Hand-over after the customer visit, ultra-high-vacuum pipe section

A research laboratory needs a pipe section to join a chamber, a pump and a valve: an equal tee with a right-angle elbow on top. They'll take 50 a year. It is pumped to 1e-12 mbar, baked at 250 °C and then left for months. It never sees more than 1 bar absolute inside.

**Ports.** All three are CF160 to ISO 3669: 203 mm across, 22 mm thick, twenty M8 bolts on 181 mm. Measured from the foot port's face and the vertical axis:
- side port: axis 167 mm up, face 167 mm out
- upper port: axis 479 mm up, face 346 mm out, pointing away from the side port

The bolt holes of the chamber and pump, at the foot and side ports, may lie at any angle. The valve's holes straddle its centre planes.

**Targets**
- The elbow must come off with hand tools while the foot and side ports stay connected.
- Leak rate at most 1e-10 mbar·l/s.
- At least 250 l/s for air in molecular flow, foot to upper port.
- No collapse below 4 bar of outside pressure.
- The valve hangs 400 N on the upper port's face.
- A terminal box weighing 150 N fixes by two M8 screws, 152 mm apart, 357.5 mm above the foot face and 130 mm from the axis, on the side port's side. During fitting one screw may carry it all.
- At most 22 kg, so that one fitter can lift it.
- At most 230 mm wide, to pass between two posts.
- Works cost under €2,500.

The maker is a small machining and welding shop. It can't form closed tube, and this volume won't pay for special tooling.

# The design

**What the air, the valve and the bake ask for**

Air pressure is the steady load. On a blanked port it presses with 0.101 MPa × π/4 × 166.1² = 2.2 kN, and it tries to crush the tubes. The valve adds a bending moment of 400 N × 346 mm = 138 N·m at the elbow's corner. The bake at 250 °C rules out rubber seals and settles on copper between knife edges, which the CF160 ports need anyway.

Everything else that is welded or faces the vacuum is 304L. Its low carbon suits the welds, and it is cheaper than 316LN, which the flanges and rings may yet need for the bake. I take 0.6 of 304L's 170 MPa yield, 102 MPa, as the working limit. At 250 °C it yields at about 110 MPa, which lowers the limit to 66.

**Tube**

I use stock vacuum tube, 150 mm outside with a 2 mm wall, so the bore is 146 mm. The gas path is 82.5 cm long, and I add 1.33 diameters for the bend. That gives 12.1 × 14.6³ / 101.9 = 370 l/s, and about 310 l/s with the entrance in series. A lighter tube of 125 mm bore would give about 204 l/s and miss the target.

For collapse, a very long plain tube holds 2E/(1−ν²) × (t/D)³ = 4.24e11 Pa × (2/148)³, or 10 bar. A 1 mm wall would hold 1.3 bar. A 3 mm wall would add about 3 kg and use up the whole mass allowance.

**Where the section parts**

The elbow has to come off, so there are two weldments with one bolted joint between them. From the branch axis to the elbow axis is 479 − 167 = 312 mm. I give 167 mm to the tee's upper arm and 145 mm to the elbow's short leg.

A swept bend would be smoother inside. Even a short one, with a radius of 150 mm, needs a straight end in its flange, so its leg is 172 mm. The tee's arm then shrinks to 140 mm, which leaves 140 − 22 − 75 = 43 mm under the joint. An M8 x 55 bolt with its head is 60.3 mm long and wouldn't go in. The elbow is therefore mitred: one slanted saw cut makes the ends of both tubes.

With the mitre there are 70 mm between the tee's flange and the branch, but only 48 mm between the elbow's flange and the long tube. So the bolts enter from below, heads down, and the nuts sit on top. One bolt beside the bracket is 60 mm long; it goes in the same way.

For the tee's body I consider a bored block with the sealing faces cut into it. Even a 203 mm cube, too short to reach the side port's face, weighs 34 kg once bored. A collar pulled from the run is the usual light answer, but this shop can't form closed tube. Instead a 90° vee is milled into one side of the run, and the branch is pointed to fit. Both are the same tube, so their walls meet flush within 0.2 mm. The vee's tip has a 12 mm radius for a 20 mm cutter.

**Biting the copper**

Every knife tip lies on a 166.1 mm circle, 0.65 mm under the mating plane. The gasket is 2.1 mm thick, so each edge bites (2.1 − 1.3)/2 = 0.4 mm before the flange faces meet and stop it. A 20° ramp pushes the copper outward, and the recess wall, 0.1 mm away all round, traps it.

In the fixed flanges the ramp ends 1.3 mm deep on a flat 0.9 mm wide, so the tool needn't cut a sharp corner against the wall. The clamped gasket reaches 1.05 mm down and clears that flat. Two radial grooves in each face let test helium in to the gasket's rim.

I allow 350 N per mm of edge: 350 × π × 166.1 / 20 = 9.1 kN a bolt. The valve's moment adds 4 × 138 N·m / (20 × 0.181 m) = 0.15 kN. I estimate that 15 N·m with anti-seize gives 10 to 16 kN, depending on friction. The bolts are 316 stainless, class A4-80.

**Two ports that turn**

The holes of the chamber and pump may lie anywhere. Slotted holes can't cover that: the pitch is 28.4 mm, and slots of half a pitch each way would run into each other. So the foot and side ports each have a welded insert, which carries the knife edge, and a loose bolt ring behind it.

The ring's 7 mm rib pulls on the back of the insert. Its 151.5 mm bore lets it hang 0.75 mm off centre on the tube, while the insert's lead-in and the ring's chamfer together catch 1.58 mm. Behind a land 2.4 mm long the insert's rim tapers by 4°, so a tilted ring doesn't wedge. The ring slides back 70 mm, until it meets the crossing tube.

The valve's holes are known, so the upper port is fixed. The middle joint is fixed too.

**Gusset and terminal box**

A 3 mm gusset ties the elbow's legs together at the inner corner. The bolt holes straddle the centre planes, so it stands between two nuts, 12.7 mm from their centres.

The brief puts the box's screws over the branch, 130 mm from the axis. The box's bracket reaches back to them and, at 170 mm wide, stays inside the flange's 203 mm, so it takes no room between the posts. Bolting it under the nuts would mean removing it at each opening, and its 4 mm would use up the 2.6 mm by which the bolts stand out. It is welded to the rim of the elbow's lower flange by three short fillets. Longer ones would risk warping the sealing face, so the strength comes from the plate. At 3 mm it would see about 114 MPa with the whole box on one screw, 12 over my limit, so it is 4 mm thick.

**Making fifty a year**

Flanges, inserts and rings are turned from ring blanks in two chuckings. On flanges and inserts the knife edge is cut last, in the same chucking as the flange's recess or the insert's rim. Holes and radial grooves follow on the mill. Tubes are sawn, and the tee's two are milled. Gusset and bracket are laser-cut, and the bracket is bent. Gasket, bolts, nuts and washers are bought.

Each tube ends in a socket 9.5 mm under the mating plane and is welded from the bore. No seam is closed from outside as well, so no gas is trapped between two welds.

**Rings before inserts**

The branch is welded into the run first. Then both rings go on, because they can't pass the inserts later. Inserts and top flange follow. The elbow is welded in the order mitre, flanges, gusset, bracket. Both weldments are cleaned and leak-tested. Then the gasket goes in, the elbow is lowered, and the branch's ring is slid outward to let the bolts in from below. The heads are tightened crosswise.

**Against the brief**

- Ports: met as drawn, at 167, 167, 479 and 346 mm. Foot and side rings turn all round.
- Elbow removable: met on size. A ring spanner needs about 10 mm from a nut's centre, and the tightest place has 12.7. To be tried by hand.
- 1e-12 mbar, the 250 °C bake and the leak rate: to be tested.
- Flow: about 310 l/s by calculation, met.
- Collapse: about 10 bar for plain tube. The tee's crotch, estimated at 26 MPa under vacuum, would see about 104 at 4 bar, under yield. To be tested.
- Valve load: the worst place is the gusset's foot, estimated at 103 MPa under 500 N with vacuum and the elbow's weight. At 400 N it should fall below 102 when cold, but at least 103 × 400/500 = 82 MPa remains, since vacuum and weight don't shrink with the valve's load. That is over the 66 allowed at 250 °C: missed in the bake. The gusset needs a pad under its foot, which can't grow longer toward the flange, worked out anew before release and then tested in the bake.
- Terminal box: the screw positions are met. Bending and twist fall with the square of the bracket's thickness, so one screw gives about 114 × (4/3)⁻² = 64 MPa. Even in simple proportion it would be 86, so that case is met by calculation. With the load shared, 3 mm would see 75 MPa and 4 mm sees about 42. The middle fillet carries most, 150 N × 65 / 36.5 = 267 N, or about 9 MPa of direct load on a throat 2.1 mm thick and 15 mm long. The sealing face is still to be measured after a trial weld, since the heat may warp it.
- Mass: about 19 kg, met. Width: 203 mm, met.
- Cost: not costed; the sum is due before release. 304L, sawn stock tube, the mitre, the coped branch and one knife profile throughout serve it.

One more weak spot: under the seal's load the flanges and rings roll at an estimated 104 to 123 MPa, over my limit. Their outline is the standard's, so the steel has to change. This stays open until both are worked out in a stronger grade such as 316LN, at 250 °C too, and the joint is tested in the bake.

design.py (build123d, millimetres) builds the pieces and their assembly, and ends with product, the parts list, where each made piece names the folder of its shop programs.

FILE: design.py
from math import radians, sqrt, tan

from build123d import *


STEEL = "stainless steel 304L"

# Vacuum tube
TUBE_D = 150
TUBE_R = TUBE_D / 2
WALL = 2  # bought as vacuum tube, within 0.2 on the diameter

# CF160 face, ISO 3669; depths are counted from the mating plane
FLANGE_D = 203
FLANGE_T = 22
BOLTS = 20
BOLT_CIRCLE = 181
FIRST_HOLE = 180 / BOLTS  # the holes straddle the centre planes
BOLT_HOLE = 8.4
HOLE_CHAMFER = 0.2
RECESS_D = 171.4
KNIFE_D = 166.1
KNIFE_DEPTH = 0.65
TIP_W = 0.1  # the tip's land, on which its depth is gauged
RAMP_ANGLE = 20
FLANK_W = 0.3  # the knife edge's steep inner side
FLOOR_DEPTH = 1.2
ROOT_DEPTH = 1.3  # in a fixed flange the ramp ends on a narrow flat beside the wall, under the gasket
ROOT_D = KNIFE_D + 2 * (ROOT_DEPTH - KNIFE_DEPTH) / tan(radians(RAMP_ANGLE))
BORE_D = TUBE_D - 3  # follows the stock tube, with a step of 0.5 for the weld
SEAT_DEPTH = 9.5  # where the tube ends and is welded from the bore
SOCKET_D = TUBE_D + 0.5
MOUTH_CHAMFER = 1.5
CHAMFER = 0.5
LEAK_W, LEAK_DEPTH = 1.5, 1.2  # helium test grooves; those of the elbow's flanges are the same
RIM_GROOVE_W, RIM_GROOVE_DEPTH = 0.9, 0.4  # round the rims of the tee's flange and rings

# Rotatable flange
INSERT_D = RECESS_D - 0.2  # turns in the ring's recess, which also centres the gasket
INSERT_BACK = 15  # the ring's rib bears here
INSERT_LAND, INSERT_TAPER = 4, 4  # the rim fits to this depth and then falls away by these degrees, so a tilted ring doesn't wedge
LEAD_L, LEAD_ANGLE = 1, 30  # leads in a ring that hangs on the tube
RING_BORE = TUBE_D + 1.5  # turns freely on the tube; its play a side is half of what the lead-in catches
RECESS_CHAMFER = 0.2

# Tee
ARM = 167  # centre to each face
TUBE_REACH = ARM - SEAT_DEPTH  # centre to each tube's end
COPE_R = 12  # the shop can't pull a collar: the branch is coped into the run and welded along the collar's crease

# Elbow, corner to each face
SHORT_LEG = 145
LONG_LEG = 346
MITRE = 45

# Gusset and bracket
GUSSET_T = 3
GUSSET_L = 58
GUSSET_GAP = 1.5  # over the flange's back, for the scatter of sawing and welding
GUSSET_H = SHORT_LEG - TUBE_R - FLANGE_T - GUSSET_GAP
GUSSET_SNIPE = 8  # clears the mitre
BRACKET_T = 4  # one screw may carry the whole box
BRACKET_W = 170
BRACKET_REACH = 130  # from the flange's axis
BRACKET_Z = 8  # over the flange's face
BRACKET_TIP_W = 2  # the blunt ends of the horns that reach round the flange
BRACKET_TIP_X = -sqrt((FLANGE_D / 2) ** 2 - (BRACKET_W / 2 - BRACKET_TIP_W) ** 2)
LIP_H = 22
BEND_R = 3
LIP_HOLE, LIP_HOLE_PITCH, LIP_HOLE_Z = 8.5, 152, 15.5  # an M8 washer lies flat, 0.5 clear of the bend

# CF160 copper gasket, at the supplier's sizes; one of 2.0 seals as well
GASKET_D, GASKET_BORE, GASKET_T = 171.2, 152.6, 2.1

# M8 fasteners: ISO 4017, ISO 4032, ISO 7089; class A4-80, with anti-seize, tightened by the heads to 15 N m
THREAD_D, HEX_AF, HEX_CHAMFER = 8, 13, 0.8
HEAD_H, NUT_H = 5.3, 6.8
BOLT_L = 55
LONG_BOLT_L, LONG_BOLT_PLACE = 60, 12  # one bolt beside the bracket stands higher
WASHER_D, WASHER_BORE, WASHER_T = 16, 8.4, 1.6

# Places: z = 0 is the tip of the foot's knife edge
BRANCH_Z = ARM - KNIFE_DEPTH
JOINT_Z = BRANCH_Z + ARM
ELBOW_Z = JOINT_Z + SHORT_LEG
FOOT_RING_BACK, BRANCH_RING_BACK = 40, 60  # how far each loose ring lies off its seat
RING_TRAVEL = ARM - FLANGE_T - TUBE_R  # from its seat to the tube that crosses its own


def ramp_depth(d):
    """Depth of the knife edge's outer ramp at a diameter."""
    return KNIFE_DEPTH + (d - KNIFE_D) / 2 * tan(radians(RAMP_ANGLE))


def knife_edge(outer_d):
    """Radius and height of floor, flank, tip and ramp."""
    return [(BORE_D / 2, -FLOOR_DEPTH), (KNIFE_D / 2 - TIP_W - FLANK_W, -FLOOR_DEPTH),
            (KNIFE_D / 2 - TIP_W, -KNIFE_DEPTH), (KNIFE_D / 2, -KNIFE_DEPTH), (outer_d / 2, -ramp_depth(outer_d))]


def insert_rim():
    """Radius and height of the land's end, the taper's end and the lead-in's start."""
    taper_r = INSERT_D / 2 - (INSERT_BACK - LEAD_L - INSERT_LAND) * tan(radians(INSERT_TAPER))
    return [(INSERT_D / 2, -INSERT_LAND), (taper_r, LEAD_L - INSERT_BACK), (taper_r - LEAD_L * tan(radians(LEAD_ANGLE)), -INSERT_BACK)]


def socket(back):
    """Radius and height of the tube's socket, from its mouth to its shoulder."""
    return [(SOCKET_D / 2 + MOUTH_CHAMFER, -back), (SOCKET_D / 2, MOUTH_CHAMFER - back),
            (SOCKET_D / 2, -SEAT_DEPTH), (BORE_D / 2, -SEAT_DEPTH)]


def bolt_flange(inside, lead_in=0, rim_groove=False):
    """A CF160 flange round an inner profile that runs from the back to the foot of the recess wall; its face is z = 0."""
    with BuildPart() as flange:
        with BuildSketch(Plane.XZ) as section:
            Polygon((RECESS_D / 2, 0), (FLANGE_D / 2, 0), (FLANGE_D / 2, -FLANGE_T), *inside, align=None)
            chamfer(section.vertices().group_by(Axis.X)[-1], CHAMFER)
            if lead_in:
                chamfer(section.vertices().sort_by_distance((RECESS_D / 2, 0))[0], lead_in)
            if rim_groove:
                with Locations((FLANGE_D / 2, -FLANGE_T / 2)):
                    Rectangle(2 * RIM_GROOVE_DEPTH, RIM_GROOVE_W, mode=Mode.SUBTRACT)
        revolve(axis=Axis.Z)
        with PolarLocations(BOLT_CIRCLE / 2, BOLTS, FIRST_HOLE):
            Hole(BOLT_HOLE / 2)
        chamfer(flange.edges(Select.LAST).filter_by(GeomType.CIRCLE), HOLE_CHAMFER)
        with BuildSketch():
            Rectangle(FLANGE_D, LEAK_W)
            Circle(RECESS_D / 2, mode=Mode.SUBTRACT)
        extrude(amount=-LEAK_DEPTH, mode=Mode.SUBTRACT)
    return flange.part


def fixed_flange(rim_groove):
    return bolt_flange([*socket(FLANGE_T), *knife_edge(ROOT_D), (RECESS_D / 2, -ROOT_DEPTH)], rim_groove=rim_groove)


def make_elbow_flange():
    return fixed_flange(rim_groove=False)


def make_tee_flange():
    return fixed_flange(rim_groove=True)


def make_bolt_ring():
    rib = [(RING_BORE / 2 + MOUTH_CHAMFER, -FLANGE_T), (RING_BORE / 2, MOUTH_CHAMFER - FLANGE_T),
           (RING_BORE / 2, -INSERT_BACK), (RECESS_D / 2, -INSERT_BACK)]
    return bolt_flange(rib, lead_in=RECESS_CHAMFER, rim_groove=True)


def make_insert():
    with BuildPart() as insert:
        with BuildSketch(Plane.XZ):
            Polygon(*insert_rim(), *socket(INSERT_BACK), *knife_edge(INSERT_D), align=None)
        revolve(axis=Axis.Z)
    return insert.part


def cope():
    """The vee that is cut out of the run and left on the branch; its point lies at the tee's centre and it opens toward -x."""
    with BuildPart() as vee:
        with BuildSketch(Plane.XZ) as outline:
            Polygon((0, 0), (-ARM, ARM), (-ARM, -ARM), align=None)
            fillet(outline.vertices().sort_by(Axis.X)[-1], COPE_R)
        extrude(amount=TUBE_D, both=True)
    return vee.part


def make_run_tube():
    with BuildPart() as run:
        Cylinder(TUBE_R, 2 * TUBE_REACH)
        Hole(TUBE_R - WALL)
        add(cope(), mode=Mode.SUBTRACT)
    return run.part


def make_branch_tube():
    with BuildPart() as branch:
        with BuildSketch(Plane.YZ):
            Circle(TUBE_R)
            Circle(TUBE_R - WALL, mode=Mode.SUBTRACT)
        extrude(amount=-TUBE_REACH)
        add(cope(), mode=Mode.INTERSECT)
    return branch.part


def mitred_tube(length):
    """Square at z = 0; the far end is cut through the axis at the length, short on the +x side."""
    with BuildPart() as pipe:
        with BuildSketch():
            Circle(TUBE_R)
            Circle(TUBE_R - WALL, mode=Mode.SUBTRACT)
        extrude(amount=length + TUBE_D)
        split(bisect_by=Plane(Location((0, 0, length), (0, MITRE, 0))), keep=Keep.BOTTOM)
    return pipe.part


def make_short_tube():
    return mitred_tube(SHORT_LEG - SEAT_DEPTH)


def make_long_tube():
    return mitred_tube(LONG_LEG - SEAT_DEPTH)


def make_gusset():
    """The origin is the elbow's inner corner; x runs along the long leg and y down the short one."""
    with BuildPart() as gusset:
        with BuildSketch():
            Polygon((GUSSET_SNIPE, 0), (GUSSET_L, 0), (GUSSET_L - GUSSET_H, GUSSET_H), (0, GUSSET_H), (0, GUSSET_SNIPE), align=None)
        extrude(amount=GUSSET_T)
    return gusset.part


def make_bracket():
    """The origin lies on the flange's axis, in the bracket's underside."""
    back, tip = -BRACKET_REACH, BRACKET_TIP_X
    with BuildPart() as bracket:
        with BuildSketch(Plane.XZ) as section:
            Polygon((back, 0), (tip, 0), (tip, BRACKET_T), (back + BRACKET_T, BRACKET_T), (back + BRACKET_T, LIP_H), (back, LIP_H), align=None)
            fillet(section.vertices().sort_by_distance((back, 0))[0], BEND_R + BRACKET_T)
            fillet(section.vertices().sort_by_distance((back + BRACKET_T, BRACKET_T))[0], BEND_R)
        extrude(amount=BRACKET_W / 2, both=True)
        Hole(FLANGE_D / 2)
        with BuildSketch(Plane.YZ.offset(back)):
            with Locations((-LIP_HOLE_PITCH / 2, LIP_HOLE_Z), (LIP_HOLE_PITCH / 2, LIP_HOLE_Z)):
                Circle(LIP_HOLE / 2)
        extrude(amount=BRACKET_T, mode=Mode.SUBTRACT)
    return bracket.part


def make_gasket():
    """As clamped, with the bite of a knife edge in each face."""
    with BuildPart() as gasket:
        with BuildSketch(Plane.XZ):
            with Locations(((GASKET_D + GASKET_BORE) / 4, 0)):
                Rectangle((GASKET_D - GASKET_BORE) / 2, GASKET_T)
            for side in (-1, 1):
                Polygon(*[(r, side * z) for r, z in knife_edge(RECESS_D)[1:]], align=None, mode=Mode.SUBTRACT)
        revolve(axis=Axis.Z)
    return gasket.part


def hexagon(height):
    with BuildPart() as body:
        Cylinder(HEX_AF / sqrt(3), height, align=(Align.CENTER, Align.CENTER, Align.MIN))
        chamfer(body.edges().filter_by(GeomType.CIRCLE), HEX_CHAMFER)
        with BuildSketch():
            RegularPolygon(HEX_AF / 2, 6, major_radius=False, rotation=30)
        extrude(amount=height, mode=Mode.INTERSECT)
    return body.part


def make_bolt(length=BOLT_L):
    with BuildPart() as bolt:
        add(hexagon(HEAD_H))
        Cylinder(THREAD_D / 2, length, align=(Align.CENTER, Align.CENTER, Align.MAX))
        chamfer(bolt.edges().sort_by(Axis.Z)[0], CHAMFER)
    return bolt.part


def make_nut():
    with BuildPart() as nut:
        add(hexagon(NUT_H))
        Hole(THREAD_D / 2)
    return nut.part


def make_washer():
    with BuildPart() as washer:
        Cylinder(WASHER_D / 2, WASHER_T, align=(Align.CENTER, Align.CENTER, Align.MIN))
        Hole(WASHER_BORE / 2)
    return washer.part


if __name__ == "__main__":
    elbow_flange, insert, ring = make_elbow_flange(), make_insert(), make_bolt_ring()
    bolt, nut, washer = make_bolt(), make_nut(), make_washer()
    foot = Location((0, 0, -KNIFE_DEPTH), (180, 0, 0))
    branch = Location((-ARM, 0, BRANCH_Z), (0, -90, 0))
    holes = [Pos(Z=JOINT_Z) * place for place in PolarLocations(BOLT_CIRCLE / 2, BOLTS, FIRST_HOLE)]
    under = Location((0, 0, -FLANGE_T - WASHER_T), (180, 0, 0))
    assembly = Compound(children=[
        Location((0, 0, BRANCH_Z)) * make_run_tube(),  # Run tube-1
        Location((0, 0, BRANCH_Z)) * make_branch_tube(),  # Branch tube-1
        Location((0, 0, JOINT_Z)) * make_tee_flange(),  # Tee flange-1
        foot * insert,  # Insert-1
        branch * insert,  # Insert-2
        foot * Pos(Z=-FOOT_RING_BACK) * ring,  # Bolt ring-1
        branch * Pos(Z=-BRANCH_RING_BACK) * ring,  # Bolt ring-2
        Location((0, 0, JOINT_Z)) * make_gasket(),  # Gasket-1
        Location((0, 0, JOINT_Z), (180, 0, 0)) * elbow_flange,  # Elbow flange-1
        Location((LONG_LEG, 0, ELBOW_Z), (0, 90, 90)) * elbow_flange,  # Elbow flange-2
        Location((0, 0, JOINT_Z + SEAT_DEPTH)) * make_short_tube(),  # Short tube-1
        Location((LONG_LEG - SEAT_DEPTH, 0, ELBOW_Z), (180, -90, 0)) * make_long_tube(),  # Long tube-1
        Location((TUBE_R, -GUSSET_T / 2, ELBOW_Z - TUBE_R), (-90, 0, 0)) * make_gusset(),  # Gusset-1
        Location((0, 0, JOINT_Z + BRACKET_Z)) * make_bracket(),  # Bracket-1
        *[hole * Pos(Z=-FLANGE_T - WASHER_T) * washer for hole in holes],  # Washer
        *[hole * under * bolt for k, hole in enumerate(holes) if k != LONG_BOLT_PLACE],  # Bolt
        holes[LONG_BOLT_PLACE] * under * make_bolt(LONG_BOLT_L),  # Long bolt-1
        *[hole * Pos(Z=FLANGE_T) * nut for hole in holes],  # Nut
    ])

    UP, DOWN, LEFT, RIGHT = [0, 0, 1], [0, 0, -1], [-1, 0, 0], [1, 0, 0]
    SERVICE_C = [-196, 300]
    WETTED = ["Run tube-1", "Branch tube-1", "Tee flange-1", "Insert-1", "Insert-2", "Gasket-1",
              "Short tube-1", "Long tube-1", "Elbow flange-1", "Elbow flange-2"]

    def made(folder, finish):
        return {"folder": folder, "material": STEEL, "finish": finish}

    def fastener(name):
        return {"bought": name, "material": "stainless steel 316", "finish": "stainless steel"}

    def copies(name, count):
        return [f"{name}-{k + 1}" for k in range(count)]

    outward = [[hole.position.X, hole.position.Y, 0] for hole in holes]
    bolts = copies("Bolt", BOLTS - 1)
    bolts.insert(LONG_BOLT_PLACE, "Long bolt-1")
    # The knife's tip; its circle holds 0.1, and the ramp is turned to the same finish with no mark across it
    seal = {"at": [0, (KNIFE_D - TIP_W) / 2, -KNIFE_DEPTH], "place": 0.025, "ra": 0.8}
    tube_seat = {"at": [0, SOCKET_D / 2, -SEAT_DEPTH - 2], "size": "H10"}
    pattern = [{"at": [x, y, -FLANGE_T / 2], "d": BOLT_HOLE, "position": 0.2} for x, y, _ in outward]
    fixed_face = {"general": "ISO 2768-mK", "datums": [[0, BOLT_CIRCLE / 2, 0], [0, RECESS_D / 2, -KNIFE_DEPTH / 2]],
                  "features": [{"at": [0, RECESS_D / 2, -KNIFE_DEPTH / 2], "size": "H9"}, seal, tube_seat, *pattern]}

    product = {
        "name": "UHV tee and mitred elbow, CF160",
        "yearly": 50,
        # It is bolted in by its ports; on the bench it lies on its flanges' rims, never on a bare knife edge
        "part_of": "ultra-high-vacuum system",
        "stands": False,
        "mounted": ["Insert-1"],
        "pieces": {
            "Run tube": made("run_tube", "satin stainless steel"),
            "Branch tube": made("branch_tube", "satin stainless steel"),
            "Short tube": made("short_tube", "satin stainless steel"),
            "Long tube": made("long_tube", "satin stainless steel"),
            "Gusset": made("gusset", "satin stainless steel"),
            "Bracket": made("bracket", "satin stainless steel"),
            "Tee flange": made("tee_flange", "stainless steel"),
            "Elbow flange": made("elbow_flange", "stainless steel"),
            "Insert": made("insert", "stainless steel"),
            "Bolt ring": made("bolt_ring", "stainless steel"),
            "Gasket": {"bought": "CF copper gasket CF160", "material": "copper OFHC", "finish": "copper", "grams": 88},
            "Bolt": fastener(f"ISO4017 M8x{BOLT_L}"),
            "Long bolt": fastener(f"ISO4017 M8x{LONG_BOLT_L}"),
            "Washer": fastener("ISO7089 M8"),
            "Nut": fastener("ISO4032 M8"),
        },
        "bodies": {"pipe": [], "foot ring": ["Bolt ring-1"], "branch ring": ["Bolt ring-2"]},
        # The tubes are deburred, and a jig holds faces and hole patterns to 0.25 deg and legs to 1
        # Every weld leaves a bead, which is left undrawn
        "joins": [
            # TIG butt welds, right through, under argon; the branch's is made from its bore
            ["Branch tube-1", "Run tube-1", "weld"],
            ["Long tube-1", "Short tube-1", "weld"],
            # TIG all round, from the bore
            ["Tee flange-1", "Run tube-1", "weld"],
            ["Insert-1", "Run tube-1", "weld"],
            ["Insert-2", "Branch tube-1", "weld"],
            ["Elbow flange-1", "Short tube-1", "weld"],
            ["Elbow flange-2", "Long tube-1", "weld"],
            # TIG fillets along both edges, outside the vacuum
            ["Gusset-1", "Short tube-1", "weld"],
            ["Gusset-1", "Long tube-1", "weld"],
            # Short TIG fillets with legs of 3, 20 round each horn and 15 on top in the middle, with the flange bolted to a chill plate
            ["Bracket-1", "Elbow flange-1", "weld"],
        ],
        # Each ring slides from the tee's crotch to its insert and turns all round.
        "joints": [
            {"name": "foot", "type": "turn-slide", "on": "pipe", "moves": "foot ring", "at": [0, 0, FOOT_RING_BACK], "axis": DOWN,
             "range": [FOOT_RING_BACK - RING_TRAVEL, FOOT_RING_BACK], "after": {"branch.slide": BRANCH_RING_BACK}, "holds_by": "posed"},
            {"name": "branch", "type": "turn-slide", "on": "pipe", "moves": "branch ring", "at": [BRANCH_RING_BACK - ARM, 0, BRANCH_Z], "axis": LEFT,
             "range": [BRANCH_RING_BACK - RING_TRAVEL, BRANCH_RING_BACK], "holds_by": "hand"},
        ],
        "stops": [
            {"joint": "foot.slide", "at": FOOT_RING_BACK, "between": ["Bolt ring-1", "Insert-1"]},
            {"joint": "branch.slide", "at": BRANCH_RING_BACK, "between": ["Bolt ring-2", "Insert-2"]},
            {"joint": "foot.slide", "at": FOOT_RING_BACK - RING_TRAVEL, "between": ["Bolt ring-1", "Branch tube-1"]},
            {"joint": "branch.slide", "at": BRANCH_RING_BACK - RING_TRAVEL, "between": ["Bolt ring-2", "Run tube-1"]},
        ],
        "order": [
            {"put": ["Run tube-1"]},
            {"put": ["Branch tube-1"], "from": LEFT, "travel": 90},
            {"put": ["Bolt ring-2"], "from": LEFT, "travel": 90},
            {"put": ["Bolt ring-1"], "from": DOWN, "travel": 70},
            {"put": ["Insert-2"], "from": LEFT, "travel": 20},
            {"put": ["Insert-1"], "from": DOWN, "travel": 20},
            {"put": ["Tee flange-1"], "from": UP, "travel": 30},
            {"group": "elbow", "steps": [
                {"put": ["Short tube-1"]},
                {"put": ["Long tube-1"], "from": RIGHT, "travel": 170},
                {"put": ["Elbow flange-1"], "from": DOWN, "travel": 30},
                {"put": ["Elbow flange-2"], "from": RIGHT, "travel": 30},
                {"put": ["Gusset-1"], "from": [0, -1, 0], "travel": 110},
                {"put": ["Bracket-1"], "from": LEFT, "travel": 60},
            ]},
            # Both weldments, the tee with its captive rings, are cleaned and leak-tested before the gasket goes in.
            {"put": ["Gasket-1"], "from": UP, "travel": 20},
            {"put": ["@elbow"], "from": UP, "travel": 40},
            *[{"group": f"{name} with washer", "steps": [{"put": [name]}, {"put": [its_washer], "from": UP, "travel": LONG_BOLT_L + 5}]}
              for name, its_washer in zip(bolts, copies("Washer", BOLTS))],
            {"put": [f"@{name} with washer" for name in bolts], "from": DOWN, "travel": LONG_BOLT_L, "aside": {"Bolt ring-2": [-BRANCH_RING_BACK, 0, 0]}},
            # The nuts are screwed on and held, and the bolts tightened crosswise in stages
            *[{"put": [name], "path": [[0, 0, 15], way]} for name, way in zip(copies("Nut", BOLTS), outward)],
        ],
        "show": [
            {"move": {"branch.slide": BRANCH_RING_BACK}, "seconds": 1.5},
            {"move": {"branch.turn": 90}, "seconds": 1.5},
            {"move": {"foot.turn": 90}, "seconds": 1.5},
            {"move": {"foot.slide": FOOT_RING_BACK}, "seconds": 1.5},
        ],
        "tolerances": {
            "Tee flange": fixed_face,
            "Elbow flange": fixed_face,
            "Insert": {"general": "ISO 2768-mK", "datums": [[RECESS_D / 2 - 3, 0, -INSERT_BACK], [INSERT_D / 2, 0, 1 - INSERT_LAND]],
                       "features": [{"at": [INSERT_D / 2, 0, 1 - INSERT_LAND], "size": "h8"}, seal, tube_seat]},
            "Bolt ring": {"general": "ISO 2768-mK", "datums": [[0, BOLT_CIRCLE / 2, 0], [0, RECESS_D / 2, -SEAT_DEPTH]],
                          "features": [{"at": [0, RECESS_D / 2, -SEAT_DEPTH], "size": "H8"},
                                       {"at": [0, RING_BORE / 2, -INSERT_BACK - 2], "size": "H11"},
                                       {"at": [0, RECESS_D / 2 - 3, -INSERT_BACK], "place": 0.025}, *pattern]},
        },
        "spec": {
            # An insert makes a whole CF160 face once its ring is slid forward onto it.
            "mates": [["Elbow flange-2", "CF160 flange", [LONG_LEG, 0, ELBOW_Z], RIGHT],
                      ["Insert-1", "CF160 flange", [0, 0, -KNIFE_DEPTH], DOWN],
                      ["Insert-2", "CF160 flange", [-ARM, 0, BRANCH_Z], LEFT],
                      ["Tee flange-1", "CF160 flange", [0, 0, JOINT_Z], UP],
                      ["Elbow flange-1", "CF160 flange", [0, 0, JOINT_Z], DOWN]],
            "vacuum": WETTED, "wetted": WETTED, "mbar": 1e-12, "bake_c": 250, "range_c": SERVICE_C, "celsius": SERVICE_C, "grams": 19000,
            "loads": [{"in": name, "bar": -1} for name in ("Long tube-1", "Short tube-1", "Branch tube-1", "Run tube-1")],
            # The three ports share one open room, and gas passes either way
            "flows": [{"of": "vacuum", "in": [LONG_LEG - 5, 0, ELBOW_Z], "out": out, "bore": 146} for out in ([0, 0, 5], [5 - ARM, 0, BRANCH_Z])],
        },
    }
